**Hand-over after the visit: demonstration car for radar systems**

The customer is a service company that fits and supports automotive radar. Its field engineers need a table-top demonstration car: an open frame with an SUV's outline and four free wheels, pushed by hand. It carries five working radar heads and one central processing unit, all in view. They want 10 a year and will assemble and repair them themselves.

- It travels in a case measuring 900 x 500 x 320 mm inside. One person lifts it, so 15 kg at most, with 50 mm free beneath for hands.
- It must roll over a 10 mm cable cover with a push of at most 60 N, even at the roof. Visitors lean on the roof: allow 100 N.
- One head looks forward and four look out at 45 degrees. Each corner head needs at least 4 degrees of trim either way, and must hold its aim when its lead is tugged with 20 N.
- Corner heads are also shown on customers' vehicles, in rain. The brackets there take three M5 screws: two 84 mm apart, the third 53 mm below and midway.
- Each head has its own 4 mm coaxial lead with ISO 20860 connectors, at least 4 m long to suit a vehicle. The spare length stays on the car.
- The chips are chosen: 76 to 81 GHz transceivers, 10 mm square and 1.8 W at the corners, 13 mm square and 3.5 W in front; and a 50 mm square processor module of 15 W.
- Supply is 12 V, 36 W. Supply and network leads enter at the tail. People trip over them, so the frame must take a 100 N pull.
- It runs in halls up to 35 °C, without fan noise.
- One side needs a spare place for a small sensor on one M5 screw, movable 50 mm along and 4 mm up without drilling.

# The design

**What the car has to bear**

I design for 12.4 kg, or 122 N: 11.8 kg of pieces and about 27 m of lead at 21 g/m. The worst wheel load is the whole car plus a visitor's 100 N on one wheel: 222 N. A sill between its axles sees half the car plus the visitor, 161 N. These loads are small. Stiff joints, aim, access and heat will shape the design more than strength.

**A frame that can be changed with a hex key**

A welded tube frame would be light, but every sensor move would mean drilling, and the raked pillars would need a welding jig for ten cars a year. I take slotted aluminium profile, 6063-T6, sawn to length. It needs no tooling, and its slots take M5 nuts anywhere along a bar.

The 20 mm profile has 177 mm² of metal, so it weighs 0.48 kg/m. The car needs 9.5 m, or 4.6 kg. A 30 mm bar of the same form weighs 2.25 times as much and would add 5.7 kg, taking the car to about 18 kg against a limit of 15.

The 20 mm bar is strong enough. Its section modulus is about 720 mm³. The sill, 410 mm between axles, sees 161 x 410 / 4 / 720 = 23 MPa. A 310 mm roof cross bar with 100 N at its middle sees 11 MPa. The alloy yields at 170 MPa or more.

Square joints use bought connectors inside the slots, each with two set screws. The short posts at nose and tail have a connector at the head and an M5 screw from below into a tapped core.

**Corners that aim the radars**

On a rectangular plan, a diagonal head would stand about 39 mm beyond both faces of its corner and take every knock. I cut the corners off instead. The plan becomes an octagon whose 80 mm corner bars lie at 45 degrees within a quarter of a degree. A head set square to its bar is aimed, and stays within about 4 mm of the frame's outline.

The raked pillars and the corners need several different angles. Mitres and plates would need a different set for each. A locking fork-and-tongue pivot does them all, so I buy 24 pairs. The door pillar is fixed to the roof rail by a T plate, which braces the pivoted side outline.

**Trimming a corner head and holding it**

Each corner head hangs by one M4 screw on an 18 mm wide bracket, milled and drilled from 6061 angle. The bracket lies in a channel 0.8 mm deep in the head's back, so one screw cannot let it twist. An M5 screw comes up through the corner bar into a nut in the bracket's foot, and is both pivot and lock. The back stands 3.1 mm off the bar and meets it at 5 degrees each way, which makes the stop.

A 20 N tug at the plug's end, 21.4 mm from the pivot, gives 0.43 N m. An M5 screw tightened to 3 N m clamps with about 3,000 N. At a friction of 0.15 and a cautious radius of 3 mm, that holds 1.35 N m.

**Heads for rain and for 77 GHz**

The backs are milled from 6061 plate, because they carry heat, threads and a seal groove. A pedestal takes the transceiver's heat through a pad: at the front, 3.5 W across 0.8 mm of pad, 10 mm square at 6 W/mK, costs about 5 K.

The radomes are PA12, printed from powder. At 50 a year a mould is not worth making. The window is 2.4 mm, two half waves in this nylon. One half wave, 1.2 mm, would have an eighth of the bending stiffness and would not stand knocks. Three lugs on the corner radomes match the vehicle brackets.

A sponge gasket, an O-ring under the socket and a vent membrane are meant to keep water out. The front head sits on a laser-cut plate screwed to the upper and lower bars of the nose, and has no trim.

**Wheels that climb a cable cover**

For wheel radius R and step h, the push at axle height is k times the axle load, with k = √(2Rh − h²)/(R − h). Pushing at the roof also loads the leading axle. An 80 mm wheel has k = 0.88 and needs about 92 N at the roof: too much. A 136 mm wheel has k = 0.61 and needs 37 N at the axle and 53 N at the roof. Bought nylon trolley wheels of that size, with rubber tyres and two 608 bearings each, also suit an SUV.

Each wheel runs on a turned stub axle of 303 stainless steel, pressed into a milled 6061 block. With 222 N down and 60 N sideways at the tread, the 7.98 mm journal sees (222 x 6 + 60 x 68) / 50 = 108 MPa at its root, about half of yield. The block's two M5 screws see about 490 N each; in A2-70 steel they yield at about 6,000 N. The journal is 0.4 mm longer than the hub, so the end bolt cannot preload the bearings.

**A silent central unit**

A fan would be heard, so the housing is a heat sink, milled from 6061 plate with 27 fins. Their flanks give 26 x 2 x 26 x 148 mm = 0.20 m². If all 36 W were lost there, at 5 W/m²K the fins would run 36 K above the air. The processor's pad adds 15 W x 0.52 K/W = 8 K. But the heads' chips take 4 x 1.8 + 3.5 = 10.7 W, so at most 25.3 W is left for the fins: 25 K, or 60 °C in a 35 °C hall. A brief touch does not burn at that heat, but a hand left on the metal for some seconds does. So each end of the housing carries a hot-surface sign, and the heat test must show that the housing stays below 65 °C, where bare metal burns in about a second. A sign stops no hand, so the hazard stays open: the fins need a wire guard, which isn't in the model yet.

The unit stands off centre on the deck. That leaves 123 mm between its socket face and the far waist rail. A plug and its lead's bend take about 63 mm, and the rest is for a hand. Centred, it would leave only 79 mm.

**Five long leads and two that get kicked**

Each radar lead carries 12 V and data. The spare length lies in a flat coil of four and a half or five turns per lead, on a tray below the deck. The shortest layer holds about 4.0 m, and the runs to unit and head come on top. Tape holds the coil to the sill and the runs to the rails.

The outside leads end in panel sockets on a 3 mm plate at the tail. The supply socket stands 24 mm above the plate's two screws and almost in line with one of them. A 100 N pull there loads that M5 screw with about 100 x 33 / 9 = 370 N. If only that half of the plate resists, it bends to about 65 MPa, a third of yield. Inner leads carry on to the unit, where a 5 A fuse guards the supply; the current is 36 / 12 = 3 A.

**Building and servicing it**

Slot nuts go in before bar ends are closed. The sills and their four middle cross bars are squared first, then come tray and struts. The deck is built aside and slid along the sills. Nose and tail follow, each with its corner heads, then front head, inlets and central unit, and last the roof, wheels, coil and strap. Heads and unit are built on the bench and come off complete. Once its screws and leads are free, the unit slides out forward through the open windscreen, so the roof can stay on. The sheet pieces are all laser-cut; only one small foot is bent.

**Check against the brief**

- Case: met, at 803 x 434 x 277 mm in 900 x 500 x 320, with outside leads unplugged.
- Mass: met by estimate, 12.4 kg of 15 with leads and strap; to be weighed.
- Room beneath: met, 57 mm for the 50 asked, under the tie that holds the strap.
- Cable cover: 53 N at the roof against 60 by calculation, with half the car on each axle. The leading axle may carry 61 x 60 / 53 = 69 N, so both are to be weighed; above that, weight must move toward the other.
- Leaning: the bars are well within strength. The joints are to be tested. The rear pillar lands 50 mm beyond its post, so that joint may see 5 N m on set screws; if it gives, the post must move toward the pillar, by up to 25 mm on the present rail.
- Aim and trim: met, 5 degrees each way against 4. Holding against a tug: to be tested.
- Vehicle brackets: met, with 5.5 mm holes, two 84 mm apart and the third 53 mm below and midway. Rain on the heads: to be tested, once the leads have sealed plugs in place of the open ones drawn. Unit and inlets are not sealed and stay indoors.
- Leads: met, over 4 m each.
- Supply: 12 V, 36 W by estimate, with no margin; to be measured. With every head at its peak of 5.4 W, the car would take 5 x 5.4 + 15 + 2.3 = 44 W, so the heads must send in turn; that timing is to be worked out.
- Pull at the tail: the plate and its screws hold by calculation; the sockets and their plugs are to be tested. An RJ45 latch is only rated for 50 N, so the network lead needs an anchor on the frame, still to be drawn. The car has no brake, so a pull will roll it; it needs chocks on a table. They are not enough, as holding 100 N would take a friction of 100 / 122 = 0.82, so the car carries a 5 m lashing strap, folded on the rear cross bar under a hook-and-loop tie. On a table it takes a turn round that bar, runs out under nose and tail and lengthwise round the table top, and is drawn tight at its buckle, too short to let a wheel reach the edge. A top 2.2 m long and 50 mm thick takes 2 x (2.2 + 0.05) + 0.1 = 4.6 m. The strap is to be tested with that pull, from behind and from the side.
- 35 °C without a fan: to be tested.
- Spare sensor: met, about 90 mm along and 5 mm up, where 50 and 4 are needed.
- Ten a year: met, with simple jigs and no moulds or dies of our own.

There are two more weak spots. The trim screw is reached from below, so a straight driver needs that corner over the table's edge, where the car can roll off. An angled 4 mm hex key must therefore lie in the case with every car, and has yet to join the parts list: its short arm, about 30 mm, fits in the 57 mm beneath with all four wheels on the table. The boards' pin assignments are provisional until the chip makers release their data, and the antennas are still to be measured.

design.py (build123d, millimetres) builds the pieces and their assembly, and ends with product, the parts list, where each made piece names the folder of its shop programs. Its other words: bodies: what moves as one, the first standing still; joins: how the copies of a body hold; joints: a tree, each at 0 in the pose drawn; stops: copies that meet at the end of a range; rolls: how it runs on the floor; cables: drawn only; order: each copy with the way it comes from, and how far; show: about six seconds of the product at work; along: threaded on before the wire is fixed; yearly: how many are made in a year; spec: the ratings, loads, sizes and flows of such a product; tolerances: datums, sizes and fits that matter, by piece. Part 1 of 3:

FILE: design.py
"""Five-radar display car: a T-slot frame on four free wheels, with five radar heads and a finned central unit.

x points forward, y to the left, z up; the origin lies on the floor midway between the axles.
"""
import math
from collections import defaultdict, namedtuple

from build123d import *


# ---- T-slot profile 20 x 20, slot 6, core for M5
BAR = 20
BAR_CORNER = 1.5
SLOT = 6
LIP = 1.6
CHAMBER = 11  # width under the lips
CHAMBER_WALL = 3.4  # depth at which the webs begin
SLOT_DEPTH = 6.1
CORE = 4.2
HALF = BAR / 2

# ---- cut list
SILL = 560
CROSS_BAR = 310
CORNER_BAR = 80
END_BAR = 145
STRINGER = 130
FRONT_POST = 73
REAR_POST = 86
DECK_POST = 90
BONNET_RAIL = 75
TAIL_RAIL = 45
WINDSCREEN_PILLAR = 110
REAR_PILLAR = 70
ROOF_RAIL = 245
WAIST_RAIL = 270
BEARER = 113
WINDSCREEN_RAKE = 45
STRUT_LEAN = 30
CORE_SCREW, CORE_THREAD = 25, 16  # M5 through one bar into the core of the next: length and tapped depth
CORE_SEAT = 2  # in the strut the screw's seat lies so far behind the axis
SLOT_BORE = 9  # opens a slot down to its floor for the head of an M5 cap screw

# ---- holes for metric screws: clearance, tapping drill, pitch, countersink (ISO 10642)
CLEAR = {2.2: 2.4, 2.5: 2.7, 3: 3.4, 4: 4.5, 5: 5.5}
TAP_DRILL = {2.5: 2.05, 3: 2.5, 4: 3.3, 5: 4.2}
PITCH = {2.5: 0.45, 3: 0.5, 4: 0.7, 5: 0.8}
SINK = {3: 6.72, 5: 11.2}
CAP_BORE = 10  # counterbore for an M5 cap screw
WASHER = {4: 0.8, 5: 1}  # ISO 7089

# ---- bought frame connectors for slot 6
REACH = 15  # from a pivot's axis to the end of its bar
TONGUE = 12
TANG, TANG_SCREW = 14, 7
LEG, LEG_SCREW = 20, 12
SET_SCREW = 6
NUT_LENGTH, NUT_DEPTH, NUT_RIB, NUT_BALL, NUT_BALL_AT = 11.6, 3.7, 0.9, 2.5, 4.2  # slot nut with a sprung ball

# ---- bought trolley wheels, and their axles
TYRE_R, TYRE_WIDTH, TYRE_SHOULDER = 68, 32, 3
TREAD_DEPTH, TREAD_GROOVE, TREAD_ZIGZAG, TREAD_PITCHES, TREAD_ROWS = 1.2, 0.2, 2, 32, 4
TREAD_DRAFT, TREAD_ROOT = 40, 0.35
RIM_R, RIM_INSIDE_R, RIM_WALL, RIM_GROOVE = 61, 52, 3, 2
RIM_WELL, RIM_WELL_WIDTH = 1.2, 24  # keeps the tyre on
SECTORS, SECTOR_ANGLE, WEB, WEB_FROM, WEB_TO = 5, 38, 3, 11, 27
HUB_D, HUB_LENGTH, HUB_BORE = 30, 22, 18
BEARING_BORE, BEARING_D, BEARING_WIDTH = 8, 22, 7  # 608
SEAT_D = 21.92  # moulded press seat for a 608 in nylon
SPIGOT_HOLE, SPIGOT_PRESS, SPIGOT_LENGTH, COLLAR_D, COLLAR, LEAD_IN = 10, 0.04, 14, 12, 2, 0.5
JOURNAL_PLAY, END_FLOAT, AXLE_DRILL = 0.02, 0.4, 15  # the inner rings slide on the journal and are not clamped
BLOCK_LENGTH, BLOCK_HEIGHT, BLOCK_CORNER, BLOCK_SCREWS, BLOCK_GRIP = 60, 15, 3, 32, 5
KEY_LENGTH, KEY_WIDTH, KEY_HEIGHT = 7, 5.8, 1.2  # sits in slot 6
AXLE_BOLT, AXLE_FLANGE, AXLE_FLANGE_THICK = 10, 11.8, 1  # ISO 7380-2 M5
AXLE_X = 205

# ---- where the bars stand
SILL_Z = TYRE_R
SIDE_Y = CROSS_BAR / 2 + HALF
NOSE_RING_X = 300
RING_X = {1: NOSE_RING_X, -1: NOSE_RING_X - SILL - 2 * REACH}  # the sills' pivots: 1 at the nose, -1 at the tail
END_Y = END_BAR / 2 + REACH
CORNER_ANGLE = math.asin((SIDE_Y - END_Y) / (CORNER_BAR + 2 * REACH))
END_X = {e: x + e * (CORNER_BAR + 2 * REACH) * math.cos(CORNER_ANGLE) for e, x in RING_X.items()}
BONNET_Z = SILL_Z + BAR + FRONT_POST
TAIL_Z = SILL_Z + BAR + REAR_POST
DECK_Z = SILL_Z + DECK_POST
OUTER_CROSS_X = {e: x - e * (BAR + STRINGER) for e, x in END_X.items()}
FLOOR_CROSS_X = (-150, 127)
TRAY_CROSS_X = (-95, 60)
STRINGER_Y = END_BAR / 2 - HALF
POST_Y = {1: STRINGER_Y, -1: 40}
POST_X, DECK_POST_X = {1: 220, -1: -265}, 103
DECK_CROSS_X = [DECK_POST_X - k * (BEARER + BAR) for k in range(3)]
DOOR_X = DECK_CROSS_X[1]
BEARER_Y = (-113, 25)

# ---- sheet pieces
THIN, THICK, BEND_R, SHEET_CORNER = 2, 3, 2, 2
T_BAR, T_LEG, T_WIDTH, T_PITCH = 62, 52, 17, 21
TAB_X, TAB_PLATE, TAB_PLATE_HIGH, TAB_SCREW_UP, TAB_FILLET = -49, 60, 17, 17, 8
TAB_WIDTH, TAB_HEIGHT, TAB_SLOT_UP, ADJUST = 17, 40, 29, 5
TRAY_X, TRAY_LENGTH, TRAY_WIDTH, TRAY_CORNER, TRAY_SCREW_Y = -10, 270, 250, 50, 60
INLET_WIDTH, INLET_HEIGHT, INLET_BELOW, INLET_SCREWS = 60, 46, 9, 36  # the plate at the tail for the outside leads
SUPPLY_INLET, SUPPLY_INLET_LENGTH, SUPPLY_INLET_OUT, SUPPLY_INLET_PITCH = (-17, 24), 14, 9.5, 1  # GX12, thread M12 x 1
NETWORK_INLET, NETWORK_INLET_LENGTH, NETWORK_EARS, NETWORK_EAR_THICK = (11, 24), 30, 27.5, 6
RJ45_WINDOW = (15, 13)

# ---- radar heads: x across, y up, z along the beam, the back face at z = 0
Head = namedtuple("Head", "width height depth chip chip_y board_screw_y mounts latch_turn ribs rib_length")
MOUNT_Y = -3
CORNER_HEAD = Head(72, 60, 19, 10, 0, 10, [(0, MOUNT_Y)], 0, (-28, -21, 21, 28), 13)
FRONT_HEAD = Head(100, 80, 24, 13, 3, 21, [(x, y) for x in (-41, 41) for y in (-9, 9)], 90, range(-36, 37, 18), 7)  # its plug's latch faces sideways, clear of the bar above
RIB_R = 1.2
HEAD_CORNER, HEAD_EDGE = 6, 1.5
WINDOW = 2.4  # two half waves in nylon at 77 GHz; one would not bear a knock
SKIRT, SKIRT_PLAY, SKIRT_FROM = 1.3, 0.2, 3
LUG_R, LUG_HOLE, LUG_FROM, LUG_THICK = 7, 5.5, 6, 4
LUGS = [(-42, 18), (42, 18), (0, -35)]
BACK, BACK_FLOOR, BACK_RIM, BACK_CUT, LEDGE, POCKET_R = 11, 3, 5, 8, 7, 4
GROOVE_IN, GROOVE, GROOVE_DEPTH, GASKET_WIDTH, GASKET_THICK = 0.9, 3.2, 2, 2.5, 3  # closed-cell silicone sponge, squeezed 33 % by 0.15 N/mm
PEDESTAL, PEDESTAL_DOWN, PEDESTAL_R, PAD, PAD_THICK, PAD_GAP, CHIP_HEIGHT = 14, 1.5, 3, 10, 1, 0.8, 1  # takes the transceiver's heat from the board's back
PEDESTAL_Z = BACK - PAD_GAP
CASE_SCREW_IN, CASE_SEAT, CASE_BORE, CASE_PILOT, CASE_PILOT_DEPTH = 4.2, 3, 5, 1.7, 6.5
CHANNEL, CHANNEL_PLAY = 0.8, 0.4  # the bracket lies in it and cannot twist
MOUNT_DRILL, BOARD_DRILL = 8.1, 7.5
SOCKET_HOLE, SOCKET_DOWN, VENT_HOLE, VENT_AT, VENT_D, VENT_THICK = 12.2, 15.5, 2, (17, -15), 8, 0.3
RADAR_BOARD, BOARD_PLAY = 1.2, 0.5
CORNER_HEAD_Z, CORNER_HEAD_SHIFT, YAW = 101, 3, 5
YAW_HOLE, CLINCH_HOLE = 5.2, 6.4  # the yaw screw is the pivot; it comes from below, into a clinch nut M5
BRACKET_WIDTH, BRACKET_HEIGHT, BRACKET_FOOT, BRACKET_WALL = 18, 30, 25, 4  # cut from angle 30 x 25 x 4
YAW_REACH = CORNER_HEAD.width / 2 - SKIRT - SKIRT_PLAY
HEAD_OUT = (HALF + YAW_REACH * math.sin(math.radians(YAW))) / math.cos(math.radians(YAW))  # the back meets the bar at each end of the yaw
FRONT_PLATE, FRONT_WINDOW, FRONT_EAR_X, FRONT_EAR_R = (96, 76), (60, 66), 40, 8

# ---- FAKRA (ISO 20860) sockets and plugs
NOSE_D, NOSE_LENGTH, BARB, BARB_AT = 9, 14, 0.4, 7
PLUG_SIDE, PLUG_LENGTH, PLUG_GAP = 13, 32, 2.5
BULKHEAD, BULKHEAD_PITCH, BULKHEAD_OUT, BULKHEAD_NUT, BULKHEAD_FLATS = 12, 0.75, 2.3, 2, 14  # M12 x 0.75
SHANK_FLATS, FLATS_PLAY = 11, 0.1  # two flats key the shank in its hole
FLANGE_D, FLANGE_THICK, O_CORD, GLAND_D, GLAND_DEPTH = 17, 2.5, 1.5, 15.7, 1.2  # the O-ring is squeezed 20 %
SOCKET_LIFT, PIN_PLAY, PIN_OUT = 0.5, 0.4, 0.8  # a socket's body stands off its board
SOCKET_PINS = [((0, 0), 1)] + [((x, y), 1.3) for x in (-2.54, 2.54) for y in (-2.54, 2.54)]  # place and hole of the core and the four legs

# ---- central unit: its origin is the middle of the housing's underside
FINS, FIN, FIN_PITCH, FIN_ROUND = 27, 3, 9, 10
UNIT_LENGTH, UNIT_WIDTH, UNIT_HEIGHT = (FINS - 1) * FIN_PITCH + FIN, 148, 52
FIN_ROOT, FIN_WRAP, FIN_WRAP_FROM = 26, 6, 14
BAND_GROOVE, BAND_GROOVE_DEPTH, BAND_GROOVE_Z, BAND_GROOVE_LENGTH = 3, 1, 7, 215
HEAT_SIGN, HEAT_SIGN_THICK, HEAT_SIGN_Z = 30, 0.3, 18  # a triangle on each end of the housing
UNIT_X, UNIT_Y, UNIT_Z = -37.5, -44, DECK_Z + HALF + THICK
ROOM_HEIGHT, END_WALL, SIDE_WALL, ROOM_R = 22, 9, 11, 7
CARRIER_LENGTH, CARRIER_WIDTH, CARRIER_THICK, CARRIER_CORNER, CARRIER_HOLE = 180, 126, 1.6, 3, 3.2
CARRIER_AT = (-10, 10, 4.5)
BOSS_D, M3_DRILL, M4_DRILL = 9, 11, 7.5
MODULE, MODULE_THICK = 50, 1.2  # the processor comes on a solder-down module, with its memory and converters
SOC_AT, SOC, SOC_HEIGHT, SOC_PEDESTAL = (-30, -15), 23, 2.5, 28
SOC_PAD, SOC_PAD_THICK, SOC_PAD_GAP, SOC_SCREWS = 22, 2, 1.5, 29  # four screws round the processor keep its pad pressed
CARRIER_HOLES = [(x, y) for x in (-82, 25, 82) for y in (-55, 40)] + [(SOC_AT[0] + a * SOC_SCREWS, SOC_AT[1] + b * SOC_SCREWS) for a in (-1, 1) for b in (-1, 1)]
RADAR_PORTS = [-74 + 18 * k for k in range(5)]  # along the carrier's edge
NETWORK_PORT, SUPPLY_PORT, PORT_UP = 42, 68, 6.5
PORT_MOUTH = CARRIER_WIDTH / 2 + 0.5
NETWORK_PEGS, NETWORK_TABS = (11.43, 10.8, 3.25), (15.8, 13.85, 1.6)  # a shielded RJ45 socket's pegs and shield tabs: apart, behind the mouth, hole
SUPPLY_SLOT, SUPPLY_LEGS = (3, 1), [(0, 13.7, 0), (0, 7.7, 0), (-4.7, 10.7, 90)]  # a barrel socket's blades: aside, behind the mouth, turn
SWITCH_AT, SWITCH_CUT = (95, 12), (19.4, 13)  # rocker switch 21 x 15
PANEL_HEIGHT = 25
WALL_X = (UNIT_LENGTH - END_WALL) / 2
PANEL_SCREWS = [(x, z) for x in (-WALL_X, WALL_X) for z in (6, 19)]
BASE_SCREWS = [(x, y) for x in (-WALL_X, WALL_X) for y in (-20, 52)] + [(x, (SIDE_WALL - UNIT_WIDTH) / 2) for x in (-100, 0, 100)]
SHELF, EAR, WIDE_EAR, TIE_LEDGE = 47, 24, 45, 11
SHELF_FROM = 8  # behind this the radar plugs stand free, for a thumb above and a finger below
REAR_FEET_Y, NEAR_FOOT_Y, FAR_FOOT_Y = (-50, 54), -48, 90
FOOT_WIDTH, FOOT_HEIGHT, FOOT_TOE, FOOT_SCREW_UP, FOOT_ADJUST = 16, 20, 9, 13, 1
TIE_Y, TIE_WIDTH, TIE_THICK, TIE_WEB, TIE_TAIL = 104, 3.6, 1, 5, 42
CARRIER_TOP = CARRIER_AT[2] + CARRIER_THICK
PORT_Z = CARRIER_TOP + PORT_UP

# ---- leads and their coil; the loose hank is drawn in even layers
LEAD_D, LEAD_BEND, COIL_TURNS, COIL_PITCH, COIL_LAYER, COIL_LEAN = 4, 28, 5, 5, 6.3, 2.25
COIL_X, COIL_Y, COIL_HALF_X, COIL_HALF_Y, COIL_R = -10, -10, 135, 155, 80
COIL_Z = SILL_Z + HALF + THIN + LEAD_D / 2 + 0.5
COIL_LAYERS = len(RADAR_PORTS)
TAPE_WIDTH, TAPE_THICK = 19, 0.6
COIL_TAPE_X = (-69, -10)
BONNET_TAPE_X, TAIL_TAPE_X, WAIST_TAPE_X = 247, -240, 50
STRAP_WIDTH, STRAP_FOLD, STRAP_PACK, STRAP_TIE, STRAP_Y = 25, 125, 40, 20, -20  # 5 m in 40 folds, between the tail's stringers and the inlet leads
TAPED_Y = SIDE_Y - HALF - LEAD_D / 2 - 0.5

X, Y, Z = Vector(1, 0, 0), Vector(0, 1, 0), Vector(0, 0, 1)
UP = (Align.CENTER, Align.CENTER, Align.MIN)
DOWN = (Align.CENTER, Align.CENTER, Align.MAX)


def sin(degrees):
    return math.sin(math.radians(degrees))


def cos(degrees):
    return math.cos(math.radians(degrees))


def tan(degrees):
    return math.tan(math.radians(degrees))


def frame(origin, z, x=None):
    return Location(Plane(origin, x_dir=x, z_dir=z))


# ---- the side outline, worked out from the cut list: pivots in the plane y = 0
COWL = Vector(RING_X[1] - BONNET_RAIL - 2 * REACH, 0, BONNET_Z)
QUARTER = Vector(RING_X[-1] + TAIL_RAIL + 2 * REACH, 0, TAIL_Z)
ROOF_FRONT = COWL + Vector(-cos(WINDSCREEN_RAKE), 0, sin(WINDSCREEN_RAKE)) * (WINDSCREEN_PILLAR + 2 * REACH)


def roof_rear():
    """The pivot where the rear pillar and the roof rail meet."""
    span, pillar, roof = ROOF_FRONT - QUARTER, REAR_PILLAR + 2 * REACH, ROOF_RAIL + 2 * REACH
    rise = math.atan2(span.Z, span.X) + math.acos((pillar**2 + span.length**2 - roof**2) / (2 * pillar * span.length))
    return QUARTER + Vector(math.cos(rise), 0, math.sin(rise)) * pillar


ROOF_REAR = roof_rear()
ROOF_WAY = (ROOF_FRONT - ROOF_REAR).normalized()
ROOF_SLOPE = math.degrees(math.asin(-ROOF_WAY.Z))
DOOR_HEAD = ROOF_REAR + ROOF_WAY * ((DOOR_X - ROOF_REAR.X) / ROOF_WAY.X)
DOOR_PILLAR = DOOR_HEAD.Z - HALF / cos(ROOF_SLOPE) - DECK_Z - HALF
STRUT = DECK_POST / cos(STRUT_LEAN)
STRUT_WAY = Vector(-sin(STRUT_LEAN), 0, cos(STRUT_LEAN))
STRUT_HOLE = (DECK_POST - HALF) / cos(STRUT_LEAN)
STRUT_HOLE_WAY = Vector(cos(STRUT_LEAN), 0, -sin(STRUT_LEAN))
WAIST_END_X = DECK_POST_X - HALF - WAIST_RAIL


# ======================================================================== bars
def slot_outline():
    """One T-slot, open toward +x."""
    floor = CHAMBER / 2 - (SLOT_DEPTH - CHAMBER_WALL)
    side = [(HALF, SLOT / 2), (HALF - LIP, SLOT / 2), (HALF - LIP, CHAMBER / 2), (HALF - CHAMBER_WALL, CHAMBER / 2), (HALF - SLOT_DEPTH, floor)]
    return [(x, -y) for x, y in side] + side[::-1]


def t_slot_bar(length, foot=0, head=0):
    """A bar along z from 0 to length; foot and head are the mitres of its ends."""
    with BuildPart() as bar:
        with BuildSketch(Plane.XY.offset(-HALF if foot else 0)):
            RectangleRounded(BAR, BAR, BAR_CORNER)
            with PolarLocations(0, 4):
                Polygon(*slot_outline()[::-1], align=None, mode=Mode.SUBTRACT)
            Circle(CORE / 2, mode=Mode.SUBTRACT)
        extrude(amount=length + HALF * (bool(foot) + bool(head)))
        if foot:
            split(bisect_by=Plane((0, 0, 0), z_dir=(-sin(foot), 0, cos(foot))), keep=Keep.TOP)
        if head:
            split(bisect_by=Plane((0, 0, length), z_dir=(-sin(head), 0, cos(head))), keep=Keep.BOTTOM)
    return bar.part


def bored_bar(length, places, hole=CLEAR[5]):
    """For cap screws that come from below (-x) and sit on the floor of the slot."""
    with BuildPart() as bar:
        add(t_slot_bar(length))
        with Locations(*[frame((-HALF, 0, z), -X) for z in places]):
            CounterBoreHole(hole / 2, SLOT_BORE / 2, SLOT_DEPTH, BAR)
    return bar.part


def tapped_bar(length, foot=0):
    """Its core is tapped M5 at the foot."""
    with BuildPart() as bar:
        add(t_slot_bar(length, foot))
        with Locations((0, 0, CORE_THREAD)):
            Cylinder(5 / 2, CORE_THREAD + HALF, align=DOWN, mode=Mode.SUBTRACT)
    return bar.part


SILL_HOLES = [x - RING_X[-1] - REACH for x in POST_X.values()]
END_HOLES = {e: [END_BAR / 2 - y, END_BAR / 2 + y] for e, y in POST_Y.items()}
YAW_AT = CORNER_BAR / 2 + CORNER_HEAD_SHIFT


def make_sill():
    return bored_bar(SILL, SILL_HOLES)


def make_cross_bar():
    return t_slot_bar(CROSS_BAR)


def make_corner_bar():
    return t_slot_bar(CORNER_BAR)


def make_radar_bar():
    return bored_bar(CORNER_BAR, [YAW_AT], YAW_HOLE)


def make_end_bar():
    return t_slot_bar(END_BAR)


def make_nose_bar():
    return bored_bar(END_BAR, END_HOLES[1])


def make_tail_bar():
    return bored_bar(END_BAR, END_HOLES[-1])


def make_stringer():
    return t_slot_bar(STRINGER)


def make_front_post():
    return tapped_bar(FRONT_POST)


def make_rear_post():
    return tapped_bar(REAR_POST)


def make_deck_post():
    return t_slot_bar(DECK_POST)


def make_bonnet_rail():
    return t_slot_bar(BONNET_RAIL)


def make_tail_rail():
    return t_slot_bar(TAIL_RAIL)


def make_windscreen_pillar():
    return t_slot_bar(WINDSCREEN_PILLAR)


def make_rear_pillar():
    return t_slot_bar(REAR_PILLAR)


def make_roof_rail():
    return t_slot_bar(ROOF_RAIL)


def make_bearer():
    return t_slot_bar(BEARER)


def make_door_pillar():
    return t_slot_bar(DOOR_PILLAR, head=-ROOF_SLOPE)


def make_waist_rail():
    return tapped_bar(WAIST_RAIL, foot=-STRUT_LEAN)


def make_strut():
    with BuildPart() as strut:
        add(t_slot_bar(STRUT, foot=-STRUT_LEAN, head=-STRUT_LEAN))
        with Locations(frame(Z * STRUT_HOLE - STRUT_HOLE_WAY * CORE_SEAT, -STRUT_HOLE_WAY)):
            Cylinder(CLEAR[5] / 2, BAR, align=DOWN, mode=Mode.SUBTRACT)
            Cylinder(CAP_BORE / 2, BAR, align=UP, mode=Mode.SUBTRACT)
    return strut.part


# ======================================================================== sheet pieces
T_HOLES = [(s * T_PITCH * cos(ROOF_SLOPE), -s * T_PITCH * sin(ROOF_SLOPE)) for s in (-1, 1)] + [(0, -T_PITCH), (0, -2 * T_PITCH)]
TAB_HOLES = [(-T_PITCH, 0), (T_PITCH, 0), (0, TAB_SCREW_UP)]
TRAY_HOLES = [(x - TRAY_X, s * TRAY_SCREW_Y) for x in TRAY_CROSS_X for s in (-1, 1)]
FRONT_EARS = [(x, s * (BONNET_Z - SILL_Z) / 2) for x in (-FRONT_EAR_X, FRONT_EAR_X) for s in (-1, 1)]
REAR_FOOT_X, FRONT_FOOT_X = DECK_CROSS_X[2] - UNIT_X, DECK_CROSS_X[0] - UNIT_X
FEET = [(REAR_FOOT_X, y) for y in REAR_FEET_Y] + [(FRONT_FOOT_X, FAR_FOOT_Y), (FRONT_FOOT_X, NEAR_FOOT_Y)]
TIE_X = FRONT_FOOT_X + HALF + TIE_LEDGE - TIE_WEB / 2
SOCKET_PLACES = [(CARRIER_AT[0] + x, PORT_Z) for x in RADAR_PORTS]
BRACKET_HEEL = HEAD_OUT + CHANNEL
BRACKET_SCREW_UP = CORNER_HEAD_Z + MOUNT_Y - SILL_Z - HALF
FOOT_HEEL = FRONT_FOOT_X - UNIT_LENGTH / 2
INLET_HOLES = [(s * INLET_SCREWS / 2, 0) for s in (-1, 1)]
NETWORK_HOLES = [(NETWORK_INLET[0] + s * NETWORK_EARS / 2, NETWORK_INLET[1]) for s in (-1, 1)]


def keyed_hole(play, turn=0):
    """For a bulkhead shank with two flats."""
    with BuildSketch() as hole:
        Circle(SOCKET_HOLE / 2)
        Rectangle(SHANK_FLATS + play, 2 * SOCKET_HOLE, rotation=turn, mode=Mode.INTERSECT)
        fillet([v for edge in hole.edges().filter_by(GeomType.LINE) for v in edge.vertices()], 1.5)
    return hole.sketch


def make_t_plate():
    with BuildPart() as plate:
        with BuildSketch() as outline:
            Rectangle(T_BAR, T_WIDTH, rotation=-ROOF_SLOPE)
            Rectangle(T_WIDTH, T_LEG, align=(Align.CENTER, Align.MAX))
            fillet(outline.vertices(), SHEET_CORNER)
            with Locations(*T_HOLES):
                Circle(CLEAR[5] / 2, mode=Mode.SUBTRACT)
        extrude(amount=THICK)
    return plate.part


def make_tab_plate():
    with BuildPart() as plate:
        with BuildSketch() as outline:
            RectangleRounded(TAB_PLATE, TAB_PLATE_HIGH, SHEET_CORNER)
            with Locations((0, TAB_SCREW_UP / 2)):
                SlotCenterToCenter(TAB_SCREW_UP, TAB_WIDTH - 2, rotation=90)
            fillet([v for v in outline.vertices() if abs(v.Y - TAB_PLATE_HIGH / 2) < 0.01 and abs(v.X) < TAB_WIDTH], TAB_FILLET)
            with Locations(*TAB_HOLES):
                Circle(CLEAR[5] / 2, mode=Mode.SUBTRACT)
        extrude(amount=THICK)
    return plate.part


def make_sensor_tab():
    """Its lower edge stands on the waist rail, so that one screw holds it upright."""
    with BuildPart() as tab:
        with BuildSketch():
            RectangleRounded(TAB_WIDTH, TAB_HEIGHT, SHEET_CORNER, align=(Align.CENTER, Align.MIN))
            with Locations((0, TAB_SCREW_UP - HALF)):
                Circle(CLEAR[5] / 2, mode=Mode.SUBTRACT)
            with Locations((0, TAB_SLOT_UP)):
                SlotCenterToCenter(ADJUST, CLEAR[5], rotation=90, mode=Mode.SUBTRACT)
        extrude(amount=THICK)
    return tab.part


def make_cable_tray():
    with BuildPart() as tray:
        with BuildSketch():
            RectangleRounded(TRAY_LENGTH, TRAY_WIDTH, TRAY_CORNER)
            with Locations(*TRAY_HOLES):
                Circle(CLEAR[5] / 2, mode=Mode.SUBTRACT)
        extrude(amount=THIN)
    return tray.part


def make_front_plate():
    with BuildPart() as plate:
        with BuildSketch():
            RectangleRounded(*FRONT_PLATE, HEAD_CORNER)
            with Locations((-FRONT_EAR_X, 0), (FRONT_EAR_X, 0)):
                SlotCenterToCenter(BONNET_Z - SILL_Z, 2 * FRONT_EAR_R, rotation=90)
            RectangleRounded(*FRONT_WINDOW, HEAD_CORNER, mode=Mode.SUBTRACT)
            with Locations(*FRONT_EARS):
                Circle(CLEAR[5] / 2, mode=Mode.SUBTRACT)
            with Locations(*FRONT_HEAD.mounts):
                Circle(CLEAR[4] / 2, mode=Mode.SUBTRACT)
        extrude(amount=THICK)
    return plate.part


def make_inlet_plate():
    """Seen from behind the car; z = 0 lies on the tail bar."""
    with BuildPart() as plate:
        with BuildSketch():
            with Locations((0, -INLET_BELOW)):
                RectangleRounded(INLET_WIDTH, INLET_HEIGHT, SHEET_CORNER, align=(Align.CENTER, Align.MIN))
            with Locations(*INLET_HOLES):
                Circle(CLEAR[5] / 2, mode=Mode.SUBTRACT)
            with Locations(SUPPLY_INLET):
                Circle(SOCKET_HOLE / 2, mode=Mode.SUBTRACT)  # panel hole of a GX12 socket
            with Locations(NETWORK_INLET):
                RectangleRounded(*RJ45_WINDOW, 1, mode=Mode.SUBTRACT)
            with Locations(*NETWORK_HOLES):
                Circle(CLEAR[3] / 2, mode=Mode.SUBTRACT)
        extrude(amount=THICK)
    return plate.part


def make_base_plate():
    """Closes the unit from below; its ears reach the deck's cross bars."""
    with BuildPart() as plate:
        with BuildSketch() as outline:
            Rectangle(UNIT_LENGTH, UNIT_WIDTH)
            with Locations((SHELF_FROM, UNIT_WIDTH / 2)):
                Rectangle(UNIT_LENGTH / 2 - SHELF_FROM, SHELF, align=Align.MIN)
            with Locations(*[(REAR_FOOT_X - HALF, y) for y in REAR_FEET_Y]):
                Rectangle(2 * BAR, EAR, align=(Align.MIN, Align.CENTER))
            with Locations((FRONT_FOOT_X + HALF, NEAR_FOOT_Y)):
                Rectangle(2 * BAR, EAR, align=(Align.MAX, Align.CENTER))
            with Locations((FRONT_FOOT_X + HALF + TIE_LEDGE, UNIT_WIDTH / 2 + SHELF)):
                Rectangle(3 * BAR, WIDE_EAR, align=Align.MAX)
            fillet(outline.vertices(), SHEET_CORNER)
            with Locations(*FEET):
                Circle(CLEAR[5] / 2, mode=Mode.SUBTRACT)
            with Locations((TIE_X - TIE_WEB / 2 - THICK / 2, TIE_Y)):
                SlotCenterToCenter(TIE_WIDTH + 1, THICK, rotation=90, mode=Mode.SUBTRACT)
        extrude(amount=THICK)
        with Locations(*[frame((x, y, 0), -Z) for x, y in BASE_SCREWS]):
            CounterSinkHole(CLEAR[3] / 2, SINK[3] / 2, counter_sink_angle=90)
    return plate.part


def make_socket_panel():
    """Seen from inside the unit; z = 0 is its outer face."""
    with BuildPart() as panel:
        with BuildSketch():
            RectangleRounded(UNIT_LENGTH, PANEL_HEIGHT, 1, align=(Align.CENTER, Align.MIN))
            with Locations(*PANEL_SCREWS):
                Circle(CLEAR[3] / 2, mode=Mode.SUBTRACT)
            with Locations(*SOCKET_PLACES, (CARRIER_AT[0] + SUPPLY_PORT, PORT_Z)):
                Circle(NOSE_D / 2 + 1, mode=Mode.SUBTRACT)
            with Locations((CARRIER_AT[0] + NETWORK_PORT, PORT_Z)):
                RectangleRounded(*RJ45_WINDOW, 1, mode=Mode.SUBTRACT)
            with Locations(SWITCH_AT):
                Rectangle(*SWITCH_CUT, mode=Mode.SUBTRACT)
        extrude(amount=THIN)
    return panel.part


def make_foot_angle():
    """A foot on z = 0 with its screw at the origin, and an upright whose outer face lies against the housing."""
    heel = FOOT_HEEL
    with BuildPart() as angle:
        with BuildSketch(Plane.XZ) as section:
            Polygon((-FOOT_TOE, 0), (heel, 0), (heel, FOOT_HEIGHT), (heel - THIN, FOOT_HEIGHT), (heel - THIN, THIN), (-FOOT_TOE, THIN), align=None)
            fillet(section.vertices().sort_by_distance((heel - THIN, THIN, 0))[0], BEND_R)
            fillet(section.vertices().sort_by_distance((heel, 0, 0))[0], BEND_R + THIN)
        extrude(amount=FOOT_WIDTH / 2, both=True)
        fillet(angle.edges().filter_by(Axis.Z).group_by(Axis.X)[0], SHEET_CORNER)
        fillet(angle.edges().filter_by(Axis.X).group_by(Axis.Z)[-1], SHEET_CORNER)
        Cylinder(CLEAR[5] / 2, THIN, align=UP, mode=Mode.SUBTRACT)
        with BuildSketch(Plane.YZ.offset(heel)):
            with Locations((0, FOOT_SCREW_UP)):
                SlotCenterToCenter(FOOT_ADJUST, CLEAR[4], rotation=90)
        extrude(amount=-THIN, mode=Mode.SUBTRACT)
    return angle.part


def make_radar_bracket():
    """The yaw screw stands at the origin; at zero yaw the toe is flush with the bar's inner face. The head's screw rests in the bottom of the slot, and can be raised in it."""
    with BuildPart() as bracket:
        with BuildSketch(Plane.YZ):
            with Locations((-BRACKET_HEEL, 0)):
                Rectangle(BRACKET_HEEL + HALF, BRACKET_WALL, align=Align.MIN)
                Rectangle(BRACKET_WALL, BRACKET_HEIGHT, align=Align.MIN)
        extrude(amount=BRACKET_WIDTH / 2, both=True)
        Hole(CLINCH_HOLE / 2)
        with BuildSketch(Plane.XZ.offset(BRACKET_HEEL)):
            with Locations((0, BRACKET_SCREW_UP + ADJUST / 2)):
                SlotCenterToCenter(ADJUST, CLEAR[4], rotation=90)
        extrude(amount=-BRACKET_WALL, mode=Mode.SUBTRACT)
    return bracket.part


# ======================================================================== running gear
HUB_FROM = TYRE_WIDTH - HUB_LENGTH
SPIGOT_D, JOURNAL_D, JOURNAL = SPIGOT_HOLE + SPIGOT_PRESS, BEARING_BORE - JOURNAL_PLAY, HUB_LENGTH + END_FLOAT


def sector(angle, inset=0):
    """A wedge about +x; inset moves its flanks inward."""
    apex, far = inset / sin(angle / 2), 2 * RIM_R
    return [(apex, 0), (apex + far * cos(angle / 2), -far * sin(angle / 2)), (apex + far * cos(angle / 2), far * sin(angle / 2))]


def make_wheel_centre():
    """z = 0 is the side toward the frame. The web is corrugated: five sectors lie outward, five inward."""
    with BuildPart() as wheel:
        with BuildSketch(Plane.XY.offset(WEB_FROM)):
            Circle(RIM_INSIDE_R + 1)
            Circle(HUB_D / 2 - 1, mode=Mode.SUBTRACT)
        extrude(amount=WEB_TO - WEB_FROM)
        with BuildSketch(Plane.XY.offset(WEB_TO)):
            with PolarLocations(0, SECTORS, 180 / SECTORS):
                Polygon(*sector(SECTOR_ANGLE, 0.1), align=None)
        extrude(amount=WEB_FROM + WEB - WEB_TO, mode=Mode.SUBTRACT)
        with BuildSketch(Plane.XY.offset(WEB_FROM)):
            with PolarLocations(0, SECTORS):
                Polygon(*sector(360 / SECTORS - SECTOR_ANGLE, WEB), align=None)
        extrude(amount=WEB_TO - WEB - WEB_FROM, mode=Mode.SUBTRACT)
        with BuildSketch(Plane.XZ) as rim:
            with Locations((RIM_INSIDE_R, 0)):
                Rectangle(RIM_R - RIM_INSIDE_R, TYRE_WIDTH, align=Align.MIN)
            fillet(rim.vertices().group_by(Axis.X)[0], 1)
            with Locations(*[(RIM_R - RIM_WALL / 2, z) for z in (0, TYRE_WIDTH)]):
                Circle(RIM_WALL / 2)  # raised bead
            with Locations((RIM_R, TYRE_WIDTH / 2)):
                Rectangle(2 * RIM_WELL, RIM_WELL_WIDTH, mode=Mode.SUBTRACT)
            with Locations(*[(RIM_R - RIM_WALL - RIM_GROOVE / 2, z) for z in (0, TYRE_WIDTH)]):
                Circle(RIM_GROOVE / 2, mode=Mode.SUBTRACT)
        revolve(axis=Axis.Z)
        with BuildSketch(Plane.XZ) as hub:
            with Locations((HUB_BORE / 2, HUB_FROM)):
                Rectangle((HUB_D - HUB_BORE) / 2, HUB_LENGTH, align=Align.MIN)
            with Locations((0, HUB_FROM), (0, TYRE_WIDTH)):
                Rectangle(SEAT_D, 2 * BEARING_WIDTH, mode=Mode.SUBTRACT)
            chamfer(hub.vertices().group_by(Axis.Y)[0] + hub.vertices().group_by(Axis.Y)[-1], 0.5)
        revolve(axis=Axis.Z)
    return wheel.part


def tread_block(row):
    """A chevron of one row, as (round the tyre, across it); the outer rows run out at the shoulders."""
    long = math.pi * (TYRE_R - TREAD_DEPTH) / TREAD_PITCHES - TREAD_GROOVE / 2
    wide, way = TYRE_WIDTH / TREAD_ROWS, (-1) ** row * TREAD_ZIGZAG

    def flank(across):
        return [(-long, across - way), (0, across + way), (long, across - way)]

    low = flank(row * wide + TREAD_GROOVE / 2) if row else [(-long, -2), (long, -2)]
    high = flank((row + 1) * wide - TREAD_GROOVE / 2) if row < TREAD_ROWS - 1 else [(-long, TYRE_WIDTH + 2), (long, TYRE_WIDTH + 2)]
    return low + high[::-1]


def make_tyre():
    bore, base = RIM_R, TYRE_R - TREAD_DEPTH
    root, blocks = Plane.YZ.offset(base - TREAD_ROOT), []
    for row in range(TREAD_ROWS):
        with BuildPart() as block:
            with BuildSketch(root):
                Polygon(*tread_block(row), align=None)
            extrude(amount=TREAD_DEPTH + 2 * TREAD_ROOT)
            draft(block.faces() - block.faces().filter_by(Plane.YZ), root, TREAD_DRAFT)
        blocks.append(Rot(Z=row % 2 * 180 / TREAD_PITCHES) * block.part)
    with BuildPart() as tyre:
        Cylinder(base, TYRE_WIDTH, align=UP)
        with PolarLocations(0, TREAD_PITCHES):
            add(blocks)
        with BuildSketch(Plane.XZ) as section:
            with Locations((bore, 0)):
                Rectangle(TYRE_R - bore, TYRE_WIDTH, align=Align.MIN)
            fillet(section.vertices().group_by(Axis.X)[-1], TYRE_SHOULDER)
            with Locations((bore, TYRE_WIDTH / 2)):
                Rectangle(2 * RIM_WELL, RIM_WELL_WIDTH)
        revolve(axis=Axis.Z, mode=Mode.INTERSECT)
    return tyre.part


def make_axle_block():
    """z = 0 lies on the sill, and the two keys stand in its slot."""
    with BuildPart() as block:
        with BuildSketch():
            RectangleRounded(BLOCK_LENGTH, BAR, BLOCK_CORNER)
        extrude(amount=BLOCK_HEIGHT)
        with BuildSketch():
            with GridLocations(BLOCK_LENGTH - KEY_LENGTH - 2, 0, 2, 1):
                RectangleRounded(KEY_LENGTH, KEY_WIDTH, 1)
        extrude(amount=-KEY_HEIGHT)
        with Locations((0, 0, BLOCK_HEIGHT)):
            CounterSinkHole(SPIGOT_HOLE / 2, SPIGOT_HOLE / 2 + 0.3, counter_sink_angle=90)  # reamed H7
            with GridLocations(BLOCK_SCREWS, 0, 2, 1):
                CounterBoreHole(CLEAR[5] / 2, CAP_BORE / 2, BLOCK_HEIGHT - BLOCK_GRIP)
    return block.part


def make_stub_axle():
    """z = 0 lies on the axle block. Its bolt seats on the journal's end, so that the bearings take no preload."""
    thread = tapped_hole(5, AXLE_DRILL)
    with BuildPart() as axle:
        Cylinder(SPIGOT_D / 2, SPIGOT_LENGTH, align=DOWN)
        Cylinder(COLLAR_D / 2, COLLAR, align=UP)
        Cylinder(JOURNAL_D / 2, COLLAR + JOURNAL, align=UP)
        ends = axle.edges().filter_by(GeomType.CIRCLE).sort_by(Axis.Z)
        chamfer([ends[0], ends[-1]], LEAD_IN)
        with Locations((0, 0, COLLAR + JOURNAL)):
            add(thread, mode=Mode.SUBTRACT)
    return axle.part


# ======================================================================== radar heads
def back_size(head):
    return head.width - 2 * (SKIRT + SKIRT_PLAY), head.height - 2 * (SKIRT + SKIRT_PLAY)


def room_size(head):
    return [v - 2 * BACK_RIM for v in back_size(head)]


def case_screws(head):
    width, height = back_size(head)
    return [(a * (width / 2 - CASE_SCREW_IN), b * (height / 2 - CASE_SCREW_IN)) for a in (-1, 1) for b in (-1, 1)]


def board_screws(head):
    return [(a * (room_size(head)[0] - LEDGE) / 2, b * head.board_screw_y) for a in (-1, 1) for b in (-1, 1)]


def socket_y(head):
    return head.height / 2 - SOCKET_DOWN


def room_outline(head, grow=0):
    """The sealed room, whose corners pass inside the case screws."""
    with BuildSketch() as outline:
        Rectangle(*[v + 2 * grow for v in room_size(head)])
        chamfer(outline.vertices(), BACK_CUT + grow * (2 - math.sqrt(2)))
        fillet(outline.vertices(), 2 + grow)
    return outline.sketch


def seal_band(head, width):
    middle = GROOVE_IN + GROOVE / 2
    outside, inside = room_outline(head, middle + width / 2), room_outline(head, middle - width / 2)
    with BuildSketch() as band:
        add(outside)
        add(inside, mode=Mode.SUBTRACT)
    return band.sketch


def tapped_hole(d, depth):
    """A blind thread down from z = 0, with the point of its tapping drill."""
    with BuildPart() as hole:
        Cylinder(d / 2, depth - 1.5 * PITCH[d], align=DOWN)
        Cylinder(TAP_DRILL[d] / 2, depth, align=DOWN)
        with Locations((0, 0, -depth)):
            Cone(0, TAP_DRILL[d] / 2, TAP_DRILL[d] / 2 * tan(20), align=DOWN)
    return hole.part


def radar_back(head, channel):
    width, height = room_size(head)
    groove, socket_hole = seal_band(head, GROOVE), keyed_hole(FLATS_PLAY, head.latch_turn)
    board_hole, mount_hole = tapped_hole(2.5, BOARD_DRILL), tapped_hole(4, MOUNT_DRILL - channel)
    with BuildPart() as back:
        with BuildSketch():
            RectangleRounded(*back_size(head), HEAD_CORNER - SKIRT - SKIRT_PLAY)
        extrude(amount=BACK)
        with BuildSketch(Plane.XY.offset(BACK)):
            RectangleRounded(width - 2 * LEDGE, height, POCKET_R)
        extrude(amount=BACK_FLOOR - BACK, mode=Mode.SUBTRACT)
        with BuildSketch(Plane.XY.offset(BACK_FLOOR)):
            with Locations((0, head.chip_y - PEDESTAL_DOWN)):
                RectangleRounded(PEDESTAL, PEDESTAL, PEDESTAL_R)
        extrude(amount=PEDESTAL_Z - BACK_FLOOR)
        with BuildSketch(Plane.XY.offset(BACK)):
            add(groove)
        extrude(amount=-GROOVE_DEPTH, mode=Mode.SUBTRACT)
        if channel:
            Box(BRACKET_WIDTH + CHANNEL_PLAY, head.height, channel, align=UP, mode=Mode.SUBTRACT)
        with BuildSketch():
            with Locations((0, socket_y(head))):
                add(socket_hole)
        extrude(amount=BACK_FLOOR, mode=Mode.SUBTRACT)
        with Locations(VENT_AT):
            Hole(VENT_HOLE / 2)
        with Locations(*[frame((x, y, 0), -Z) for x, y in case_screws(head)]):
            CounterBoreHole(CLEAR[2.2] / 2, CASE_BORE / 2, CASE_SEAT)
        with Locations(*[(x, y, BACK) for x, y in board_screws(head)]):
            add(board_hole, mode=Mode.SUBTRACT)
        with Locations(*[frame((x, y, channel), -Z) for x, y in head.mounts]):
            add(mount_hole, mode=Mode.SUBTRACT)
    return back.part


def radome(head, lugs):
    room = room_outline(head)
    with BuildPart() as cover:
        with BuildSketch(Plane.XY.offset(SKIRT_FROM)):
            RectangleRounded(head.width, head.height, HEAD_CORNER)
        extrude(amount=head.depth - SKIRT_FROM)
        fillet(cover.faces().sort_by(Axis.Z)[-1].edges(), HEAD_EDGE)
        with Locations(*[(x, head.height / 2, SKIRT_FROM) for x in head.ribs]):
            Cylinder(RIB_R, head.rib_length, align=UP)
        if lugs:  # by which the head is screwed into a real car
            with BuildSketch(Plane.XY.offset(LUG_FROM)):
                for x, y in lugs:
                    with Locations((x, y)):
                        SlotCenterPoint((-math.copysign(LUG_R, x) if x else 0, 0 if x else LUG_R), (0, 0), 2 * LUG_R)
                        Circle(LUG_HOLE / 2, mode=Mode.SUBTRACT)
            extrude(amount=LUG_THICK)
        with BuildSketch(Plane.XY.offset(BACK)):
            RectangleRounded(head.width - 2 * SKIRT, head.height - 2 * SKIRT, HEAD_CORNER - SKIRT)
        extrude(amount=-BACK, mode=Mode.SUBTRACT)
        chamfer(cover.faces().sort_by(Axis.Z)[0].inner_wires()[0].edges(), 0.4)
        with BuildSketch(Plane.XY.offset(BACK)):
            add(room)
        extrude(amount=head.depth - WINDOW - BACK, mode=Mode.SUBTRACT)
        with Locations(*[(x, y, BACK) for x, y in case_screws(head)]):
            Cylinder(CASE_PILOT / 2, CASE_PILOT_DEPTH, align=UP, mode=Mode.SUBTRACT)
    return cover.part


def radar_board(head):
    outline = room_outline(head, -BOARD_PLAY)
    with BuildPart() as board:
        with BuildSketch():
            add(outline)
            with Locations(*board_screws(head)):
                Circle(CLEAR[2.5] / 2, mode=Mode.SUBTRACT)
            for (x, y), hole in SOCKET_PINS:
                with Locations((x, socket_y(head) + y)):
                    Circle(hole / 2, mode=Mode.SUBTRACT)
        extrude(amount=RADAR_BOARD)
    return board.part


def gasket(head):
    """Drawn unsqueezed, about the middle of its groove."""
    band = seal_band(head, GASKET_WIDTH)
    with BuildPart() as seal:
        extrude(band, amount=GASKET_THICK)
    return seal.part


def thermal_pad(side, thick):
    with BuildPart() as pad:
        with BuildSketch():
            RectangleRounded(side, side, 2)
        extrude(amount=thick)
    return pad.part


def make_corner_back():
    return radar_back(CORNER_HEAD, CHANNEL)


def make_front_back():
    return radar_back(FRONT_HEAD, 0)


def make_corner_radome():
    return radome(CORNER_HEAD, LUGS)


def make_front_radome():
    return radome(FRONT_HEAD, [])


def make_corner_board():
    return radar_board(CORNER_HEAD)


def make_front_board():
    return radar_board(FRONT_HEAD)


def make_corner_gasket():
    return gasket(CORNER_HEAD)


def make_front_gasket():
    return gasket(FRONT_HEAD)


def make_radar_pad():
    return thermal_pad(PAD, PAD_THICK)


def make_processor_pad():
    return thermal_pad(SOC_PAD, SOC_PAD_THICK)


# ======================================================================== central unit
BOSSES = [(CARRIER_AT[0] + x, CARRIER_AT[1] + y) for x, y in CARRIER_HOLES]
SOC_XY = (CARRIER_AT[0] + SOC_AT[0], CARRIER_AT[1] + SOC_AT[1])
SOC_PEDESTAL_Z = CARRIER_TOP + MODULE_THICK + SOC_HEIGHT + SOC_PAD_GAP


def make_finned_housing():
    m3, m4 = tapped_hole(3, M3_DRILL), tapped_hole(4, M4_DRILL)
    with BuildPart() as housing:
        Box(UNIT_LENGTH, UNIT_WIDTH, UNIT_HEIGHT, align=UP)
        fillet(housing.edges().filter_by(Axis.X).group_by(Axis.Z)[-1], FIN_ROUND)
        with GridLocations(FIN_PITCH, 0, FINS - 1, 1):
            with Locations((0, 0, FIN_ROOT)):
                Box(FIN_PITCH - FIN, UNIT_WIDTH, UNIT_HEIGHT, align=UP, mode=Mode.SUBTRACT)
        with BuildSketch(Plane.XZ.offset(UNIT_WIDTH / 2)):  # the fins run on down the near side
            with GridLocations(FIN_PITCH, 0, FINS - 1, 1):
                with Locations((0, (FIN_WRAP_FROM + UNIT_HEIGHT) / 2)):
                    SlotOverall(UNIT_HEIGHT - FIN_WRAP_FROM, FIN_PITCH - FIN, rotation=90)
        extrude(amount=-FIN_WRAP, mode=Mode.SUBTRACT)
        with BuildSketch(Plane.XZ.offset(UNIT_WIDTH / 2)):
            with Locations((0, BAND_GROOVE_Z)):
                SlotCenterToCenter(BAND_GROOVE_LENGTH, BAND_GROOVE)
        extrude(amount=-BAND_GROOVE_DEPTH, mode=Mode.SUBTRACT)
        with BuildSketch():  # the room is open toward the socket panel
            with Locations((0, SIDE_WALL - UNIT_WIDTH / 2)):
                RectangleRounded(UNIT_LENGTH - 2 * END_WALL, UNIT_WIDTH + ROOM_R, ROOM_R, align=(Align.CENTER, Align.MIN))
        extrude(amount=ROOM_HEIGHT, mode=Mode.SUBTRACT)
        with BuildSketch(Plane.XY.offset(CARRIER_TOP)):
            with Locations(*BOSSES):
                Circle(BOSS_D / 2)
        extrude(amount=ROOM_HEIGHT - CARRIER_TOP)
        with BuildSketch(Plane.XY.offset(SOC_PEDESTAL_Z)):
            with Locations(SOC_XY):
                RectangleRounded(SOC_PEDESTAL, SOC_PEDESTAL, PEDESTAL_R)
        extrude(amount=ROOM_HEIGHT - SOC_PEDESTAL_Z)
        with Locations(*[frame((x, y, CARRIER_TOP), -Z) for x, y in BOSSES], *[frame((x, y, 0), -Z) for x, y in BASE_SCREWS]):
            add(m3, mode=Mode.SUBTRACT)
        with Locations(*[frame((x, UNIT_WIDTH / 2, z), Y) for x, z in PANEL_SCREWS]):
            add(m3, mode=Mode.SUBTRACT)
        with Locations(frame((UNIT_LENGTH / 2, NEAR_FOOT_Y, FOOT_SCREW_UP), X)):
            add(m4, mode=Mode.SUBTRACT)
    return housing.part


def make_carrier_board():
    with BuildPart() as board:
        with BuildSketch():
            RectangleRounded(CARRIER_LENGTH, CARRIER_WIDTH, CARRIER_CORNER)
            with Locations(*CARRIER_HOLES):
                Circle(CARRIER_HOLE / 2, mode=Mode.SUBTRACT)
            for apart, back, hole in (NETWORK_PEGS, NETWORK_TABS):
                with Locations(*[(NETWORK_PORT + s * apart / 2, PORT_MOUTH - back) for s in (-1, 1)]):
                    Circle(hole / 2, mode=Mode.SUBTRACT)
            for x, back, turn in SUPPLY_LEGS:
                with Locations((SUPPLY_PORT + x, PORT_MOUTH - back)):
                    SlotOverall(*SUPPLY_SLOT, rotation=turn, mode=Mode.SUBTRACT)
        extrude(amount=CARRIER_THICK)
    return board.part


# ======================================================================== bought parts
def hex_socket(across_flats, top, depth):
    with BuildPart() as key:
        with BuildSketch(Plane.XY.offset(top)):
            RegularPolygon(across_flats / 2, 6, major_radius=False)
        extrude(amount=-depth)
    return key.part


def domed_screw(d, length, head_d, head_high, recess):
    with BuildPart() as screw:
        with BuildSketch(Plane.XZ):
            with BuildLine():
                Polyline((0.22 * head_d + 0.4, head_high), (0, head_high), (0, -length), (0.38 * d, -length), (d / 2, 0.12 * d - length), (d / 2, 0), (head_d / 2, 0), (head_d / 2, 0.15 * head_high))
                RadiusArc((head_d / 2, 0.15 * head_high), (0.22 * head_d + 0.4, head_high), -0.55 * head_d)
            make_face()
        revolve(axis=Axis.Z)
        add(recess, mode=Mode.SUBTRACT)
    return screw.part


def make_button_screw(d, length):
    """ISO 7380."""
    head_d, head_high, key = {3: (5.7, 1.65, 2), 4: (7.6, 2.2, 2.5), 5: (9.5, 2.75, 3)}[d]
    return domed_screw(d, length, head_d, head_high, hex_socket(key, head_high, 0.6 * head_high))


def make_axle_bolt():
    """ISO 7380-2: a button head on a flange."""
    with BuildPart() as bolt:
        add(make_button_screw(5, AXLE_BOLT))
        Cylinder(AXLE_FLANGE / 2, AXLE_FLANGE_THICK, align=UP)
    return bolt.part


def make_pan_screw(d, length):
    """ISO 7045, and ISO 7049 tapping screws."""
    head_d, head_high = {2.2: (4.2, 1.8), 2.5: (5, 2.1), 3: (5.6, 2.4)}[d]
    with BuildPart() as screw:
        Cylinder(head_d / 2, head_high, align=UP)
        fillet(screw.edges().sort_by(Axis.Z)[-1], head_high / 2)
        Cylinder(d / 2, length, align=DOWN)
        with Locations((0, 0, head_high)):
            with PolarLocations(0, 2, angular_range=180):
                Box(0.55 * head_d, 0.6, head_high, mode=Mode.SUBTRACT)
    return screw.part


def make_cap_screw(length):
    """ISO 4762 M5."""
    key = hex_socket(4, 5, 2.7)
    with BuildPart() as screw:
        Cylinder(8.5 / 2, 5, align=UP)
        chamfer(screw.edges().sort_by(Axis.Z)[-1], 0.4)
        Cylinder(5 / 2, length, align=DOWN)
        add(key, mode=Mode.SUBTRACT)
    return screw.part


def make_countersunk_screw(d, length):
    """ISO 10642."""
    key = hex_socket({3: 2, 5: 3}[d], 0, 0.42 * d)
    with BuildPart() as screw:
        Cone(d / 2, SINK[d] / 2, (SINK[d] - d) / 2, align=DOWN)
        Cylinder(d / 2, length, align=DOWN)
        add(key, mode=Mode.SUBTRACT)
    return screw.part


def make_set_screw():
    """ISO 4026 M4."""
    key = hex_socket(2, 0, 2.3)
    with BuildPart() as screw:
        Cylinder(4 / 2, SET_SCREW, align=DOWN)
        chamfer(screw.edges().sort_by(Axis.Z)[0], 0.45)
        add(key, mode=Mode.SUBTRACT)
    return screw.part


def make_nut(d, across_flats, height):
    with BuildPart() as nut:
        with BuildSketch():
            RegularPolygon(across_flats / 2, 6, major_radius=False)
            Circle(d / 2, mode=Mode.SUBTRACT)
        extrude(amount=height)
    return nut.part


def make_clinch_nut():
    with BuildPart() as nut:
        Cylinder(8.7 / 2, 2, align=UP)
        Cylinder(CLINCH_HOLE / 2, 0.9, align=DOWN)
        Hole(5 / 2)
    return nut.part


def make_vent():
    with BuildPart() as vent:
        Cylinder(VENT_D / 2, VENT_THICK, align=DOWN)
    return vent.part


def make_heat_sign():
    """ISO 7010 W017; z = 0 is glued to the housing."""
    with BuildPart() as sign:
        with BuildSketch() as outline:
            Polygon((-HEAT_SIGN / 2, 0), (HEAT_SIGN / 2, 0), (0, HEAT_SIGN * sin(60)), align=None)
            fillet(outline.vertices(), SHEET_CORNER)
        extrude(amount=HEAT_SIGN_THICK)
    return sign.part


def make_ring(bore, outside, length):
    with BuildPart() as ring:
        Cylinder(outside / 2, length, align=UP)
        Hole(bore / 2)
    return ring.part


def make_bearing_outer_ring():
    """With its two seals, which lie a little under the faces."""
    with BuildPart() as ring:
        add(make_ring(12.5, BEARING_D, BEARING_WIDTH))
        chamfer(ring.edges().filter_by(GeomType.CIRCLE).sort_by(SortBy.RADIUS)[-2:], 0.3)
        with Locations((0, 0, 0), (0, 0, BEARING_WIDTH)):
            Cylinder(19 / 2, 0.6, mode=Mode.SUBTRACT)
    return ring.part

def make_bearing_inner_ring():
    with BuildPart() as ring:
        add(make_ring(BEARING_BORE, 12.5, BEARING_WIDTH))
        chamfer(ring.edges().filter_by(GeomType.CIRCLE).sort_by(SortBy.RADIUS)[:2], 0.3)
    return ring.part


def make_o_ring():
    with BuildPart() as ring:
        Torus((BULKHEAD + O_CORD) / 2, O_CORD / 2)
    return ring.part


def make_slot_nut():
    """M5 for slot 6; its shoulders lie on z = 0 and the slot runs along x. The sprung ball bears on the slot's floor and keeps it where it is put."""
    with BuildPart() as nut:
        with BuildSketch(Plane.YZ):
            Polygon((-5, 0), (-5, -2.1), (-3.4, -NUT_DEPTH), (3.4, -NUT_DEPTH), (5, -2.1), (5, 0), align=None)
        extrude(amount=NUT_LENGTH / 2, both=True)
        Box(NUT_LENGTH, SLOT - 0.2, NUT_RIB, align=UP)
        with Locations((NUT_BALL_AT, 0, LIP - SLOT_DEPTH + NUT_BALL / 2)):
            Sphere(NUT_BALL / 2)
        Hole(5 / 2)
    return nut.part


def slot_tang(start, wide_from, end, screw):
    """What a connector has in a slot: along x, under the bar's face z = 0, tapped M4."""
    with BuildPart() as tang:
        with BuildSketch(Plane.YZ.offset(wide_from)):
            Polygon((-4.8, -LIP), (-4.8, -3.6), (-3.8, -4.6), (3.8, -4.6), (4.8, -3.6), (4.8, -LIP), align=None)
        extrude(amount=end - wide_from)
        with Locations((start, 0, -4.6)):
            Box(end - start, SLOT - 0.2, 4.3, align=(Align.MIN, Align.CENTER, Align.MIN))
        with Locations((screw, 0, 0)):
            Hole(4 / 2)
    return tang.part


def make_inner_connector(angle):
    """One leg lies in the rail's slot along x, the other in the slot of the bar that stands on it at that angle."""
    heel = -4.6 / tan(angle / 2)
    rail_leg, bar_leg = slot_tang(heel, heel, LEG, LEG_SCREW), slot_tang(heel, 3.5, LEG, LEG_SCREW)
    with BuildPart() as connector:
        add(rail_leg)
        with Locations(frame((0, 0, 0), (sin(angle), 0, -cos(angle)), (cos(angle), 0, sin(angle)))):
            add(bar_leg)
    return connector.part


def make_pivot_half(fork, tang_way):
    """Half a lockable pivot: the axis is z, the bar lies toward +x, and its two tangs enter the slots that face tang_way."""
    tang = slot_tang(REACH - 1, REACH - 1, REACH + TANG, REACH + TANG_SCREW)
    with BuildPart() as half:
        with BuildSketch():
            Circle(HALF)
            Rectangle(REACH, BAR, align=(Align.MIN, Align.CENTER))
        extrude(amount=HALF, both=True)
        with Locations(*([(0, 0, 0)] if fork else [(0, 0, s * TONGUE) for s in (-1, 1)])):
            Box(BAR + 0.6, 2 * BAR, TONGUE, mode=Mode.SUBTRACT)
        with Locations(*[frame(tang_way * (s * HALF), tang_way * s, X) for s in (-1, 1)]):
            add(tang)
        Hole(5 / 2 if fork else 5.2 / 2)
        if fork:
            with Locations((0, 0, HALF)):
                CounterSinkHole(5.2 / 2, SINK[5] / 2, HALF, counter_sink_angle=90)
    return half.part


def socket_nose():
    """From the wall's outer face z = 0 toward -z, with the barb that the plug latches on."""
    with BuildPart() as nose:
        Cylinder(NOSE_D / 2, NOSE_LENGTH, align=DOWN)
        chamfer(nose.edges().sort_by(Axis.Z)[0], 0.6)
        with BuildSketch(Plane.YZ):
            Polygon((NOSE_D / 2 - 0.5, -BARB_AT - 3), (NOSE_D / 2 + BARB, -BARB_AT - 0.6), (NOSE_D / 2 + BARB, -BARB_AT), (NOSE_D / 2 - 0.5, -BARB_AT), align=None)
        extrude(amount=1.2, both=True)
    return nose.part


def keyed_shank(start, end):
    """M12 with two flats."""
    with BuildPart() as shank:
        with BuildSketch(Plane.XY.offset(start)):
            Circle(BULKHEAD / 2)
            Rectangle(SHANK_FLATS, 2 * BULKHEAD, mode=Mode.INTERSECT)
        extrude(amount=end - start)
    return shank.part


def make_head_socket():
    """Its nut draws the flange onto the back's floor. Only the pins reach the board, and they are soldered once both are screwed down."""
    nose, shank = socket_nose(), keyed_shank(-BULKHEAD_OUT, BACK_FLOOR + GLAND_DEPTH)
    with BuildPart() as socket:
        with Locations((0, 0, BACK_FLOOR)):
            Cylinder(FLANGE_D / 2, FLANGE_THICK, align=UP)
            Cylinder(GLAND_D / 2, GLAND_DEPTH, align=UP, mode=Mode.SUBTRACT)
            Cylinder(BULKHEAD / 2, GLAND_DEPTH, align=UP)
        add([shank, nose])
        Cylinder(NOSE_D / 2, BACK - SOCKET_LIFT, align=UP)
        for at, hole in SOCKET_PINS:
            with Locations(at):
                Cylinder((hole - PIN_PLAY) / 2, BACK + RADAR_BOARD + PIN_OUT, align=UP)
    return socket.part


def make_unit_socket():
    """It stands on two feet, clear of the core's pad."""
    nose = socket_nose()
    with BuildPart() as socket:
        add(nose)
        Cylinder(NOSE_D / 2, THIN + 1, align=UP)
        with Locations((0, -PORT_UP, THIN + 1)):
            Box(10, PORT_UP + 5, 12, align=(Align.CENTER, Align.MIN, Align.MIN))
            Box(7.5, SOCKET_LIFT, 12, align=(Align.CENTER, Align.MIN, Align.MIN), mode=Mode.SUBTRACT)
    return socket.part


def make_radar_plug():
    with BuildPart() as plug:
        with BuildSketch(Plane.XY.offset(-PLUG_GAP)):
            RectangleRounded(PLUG_SIDE, PLUG_SIDE - 1, 4)
        extrude(amount=-0.65 * PLUG_LENGTH)
        with Locations((0, 0, -PLUG_GAP)):
            Cylinder(NOSE_D / 2, PLUG_LENGTH, align=DOWN)
        chamfer(plug.edges().sort_by(Axis.Z)[0], 1.5)
        with Locations((0, PLUG_SIDE / 2, -NOSE_LENGTH - 4)):
            Box(6, 4, 6)  # thumb pad of the latch
        Cylinder(NOSE_D / 2 + 0.03, NOSE_LENGTH, align=DOWN, mode=Mode.SUBTRACT)
        with Locations((0, NOSE_D / 2, -BARB_AT)):
            Box(3, 5, 4, align=DOWN, mode=Mode.SUBTRACT)
        with Locations(*[(x, NOSE_D / 2, 0) for x in (-3, 3)]):
            Box(0.6, 5, NOSE_LENGTH, align=DOWN, mode=Mode.SUBTRACT)  # slits that free the latch
    return plug.part
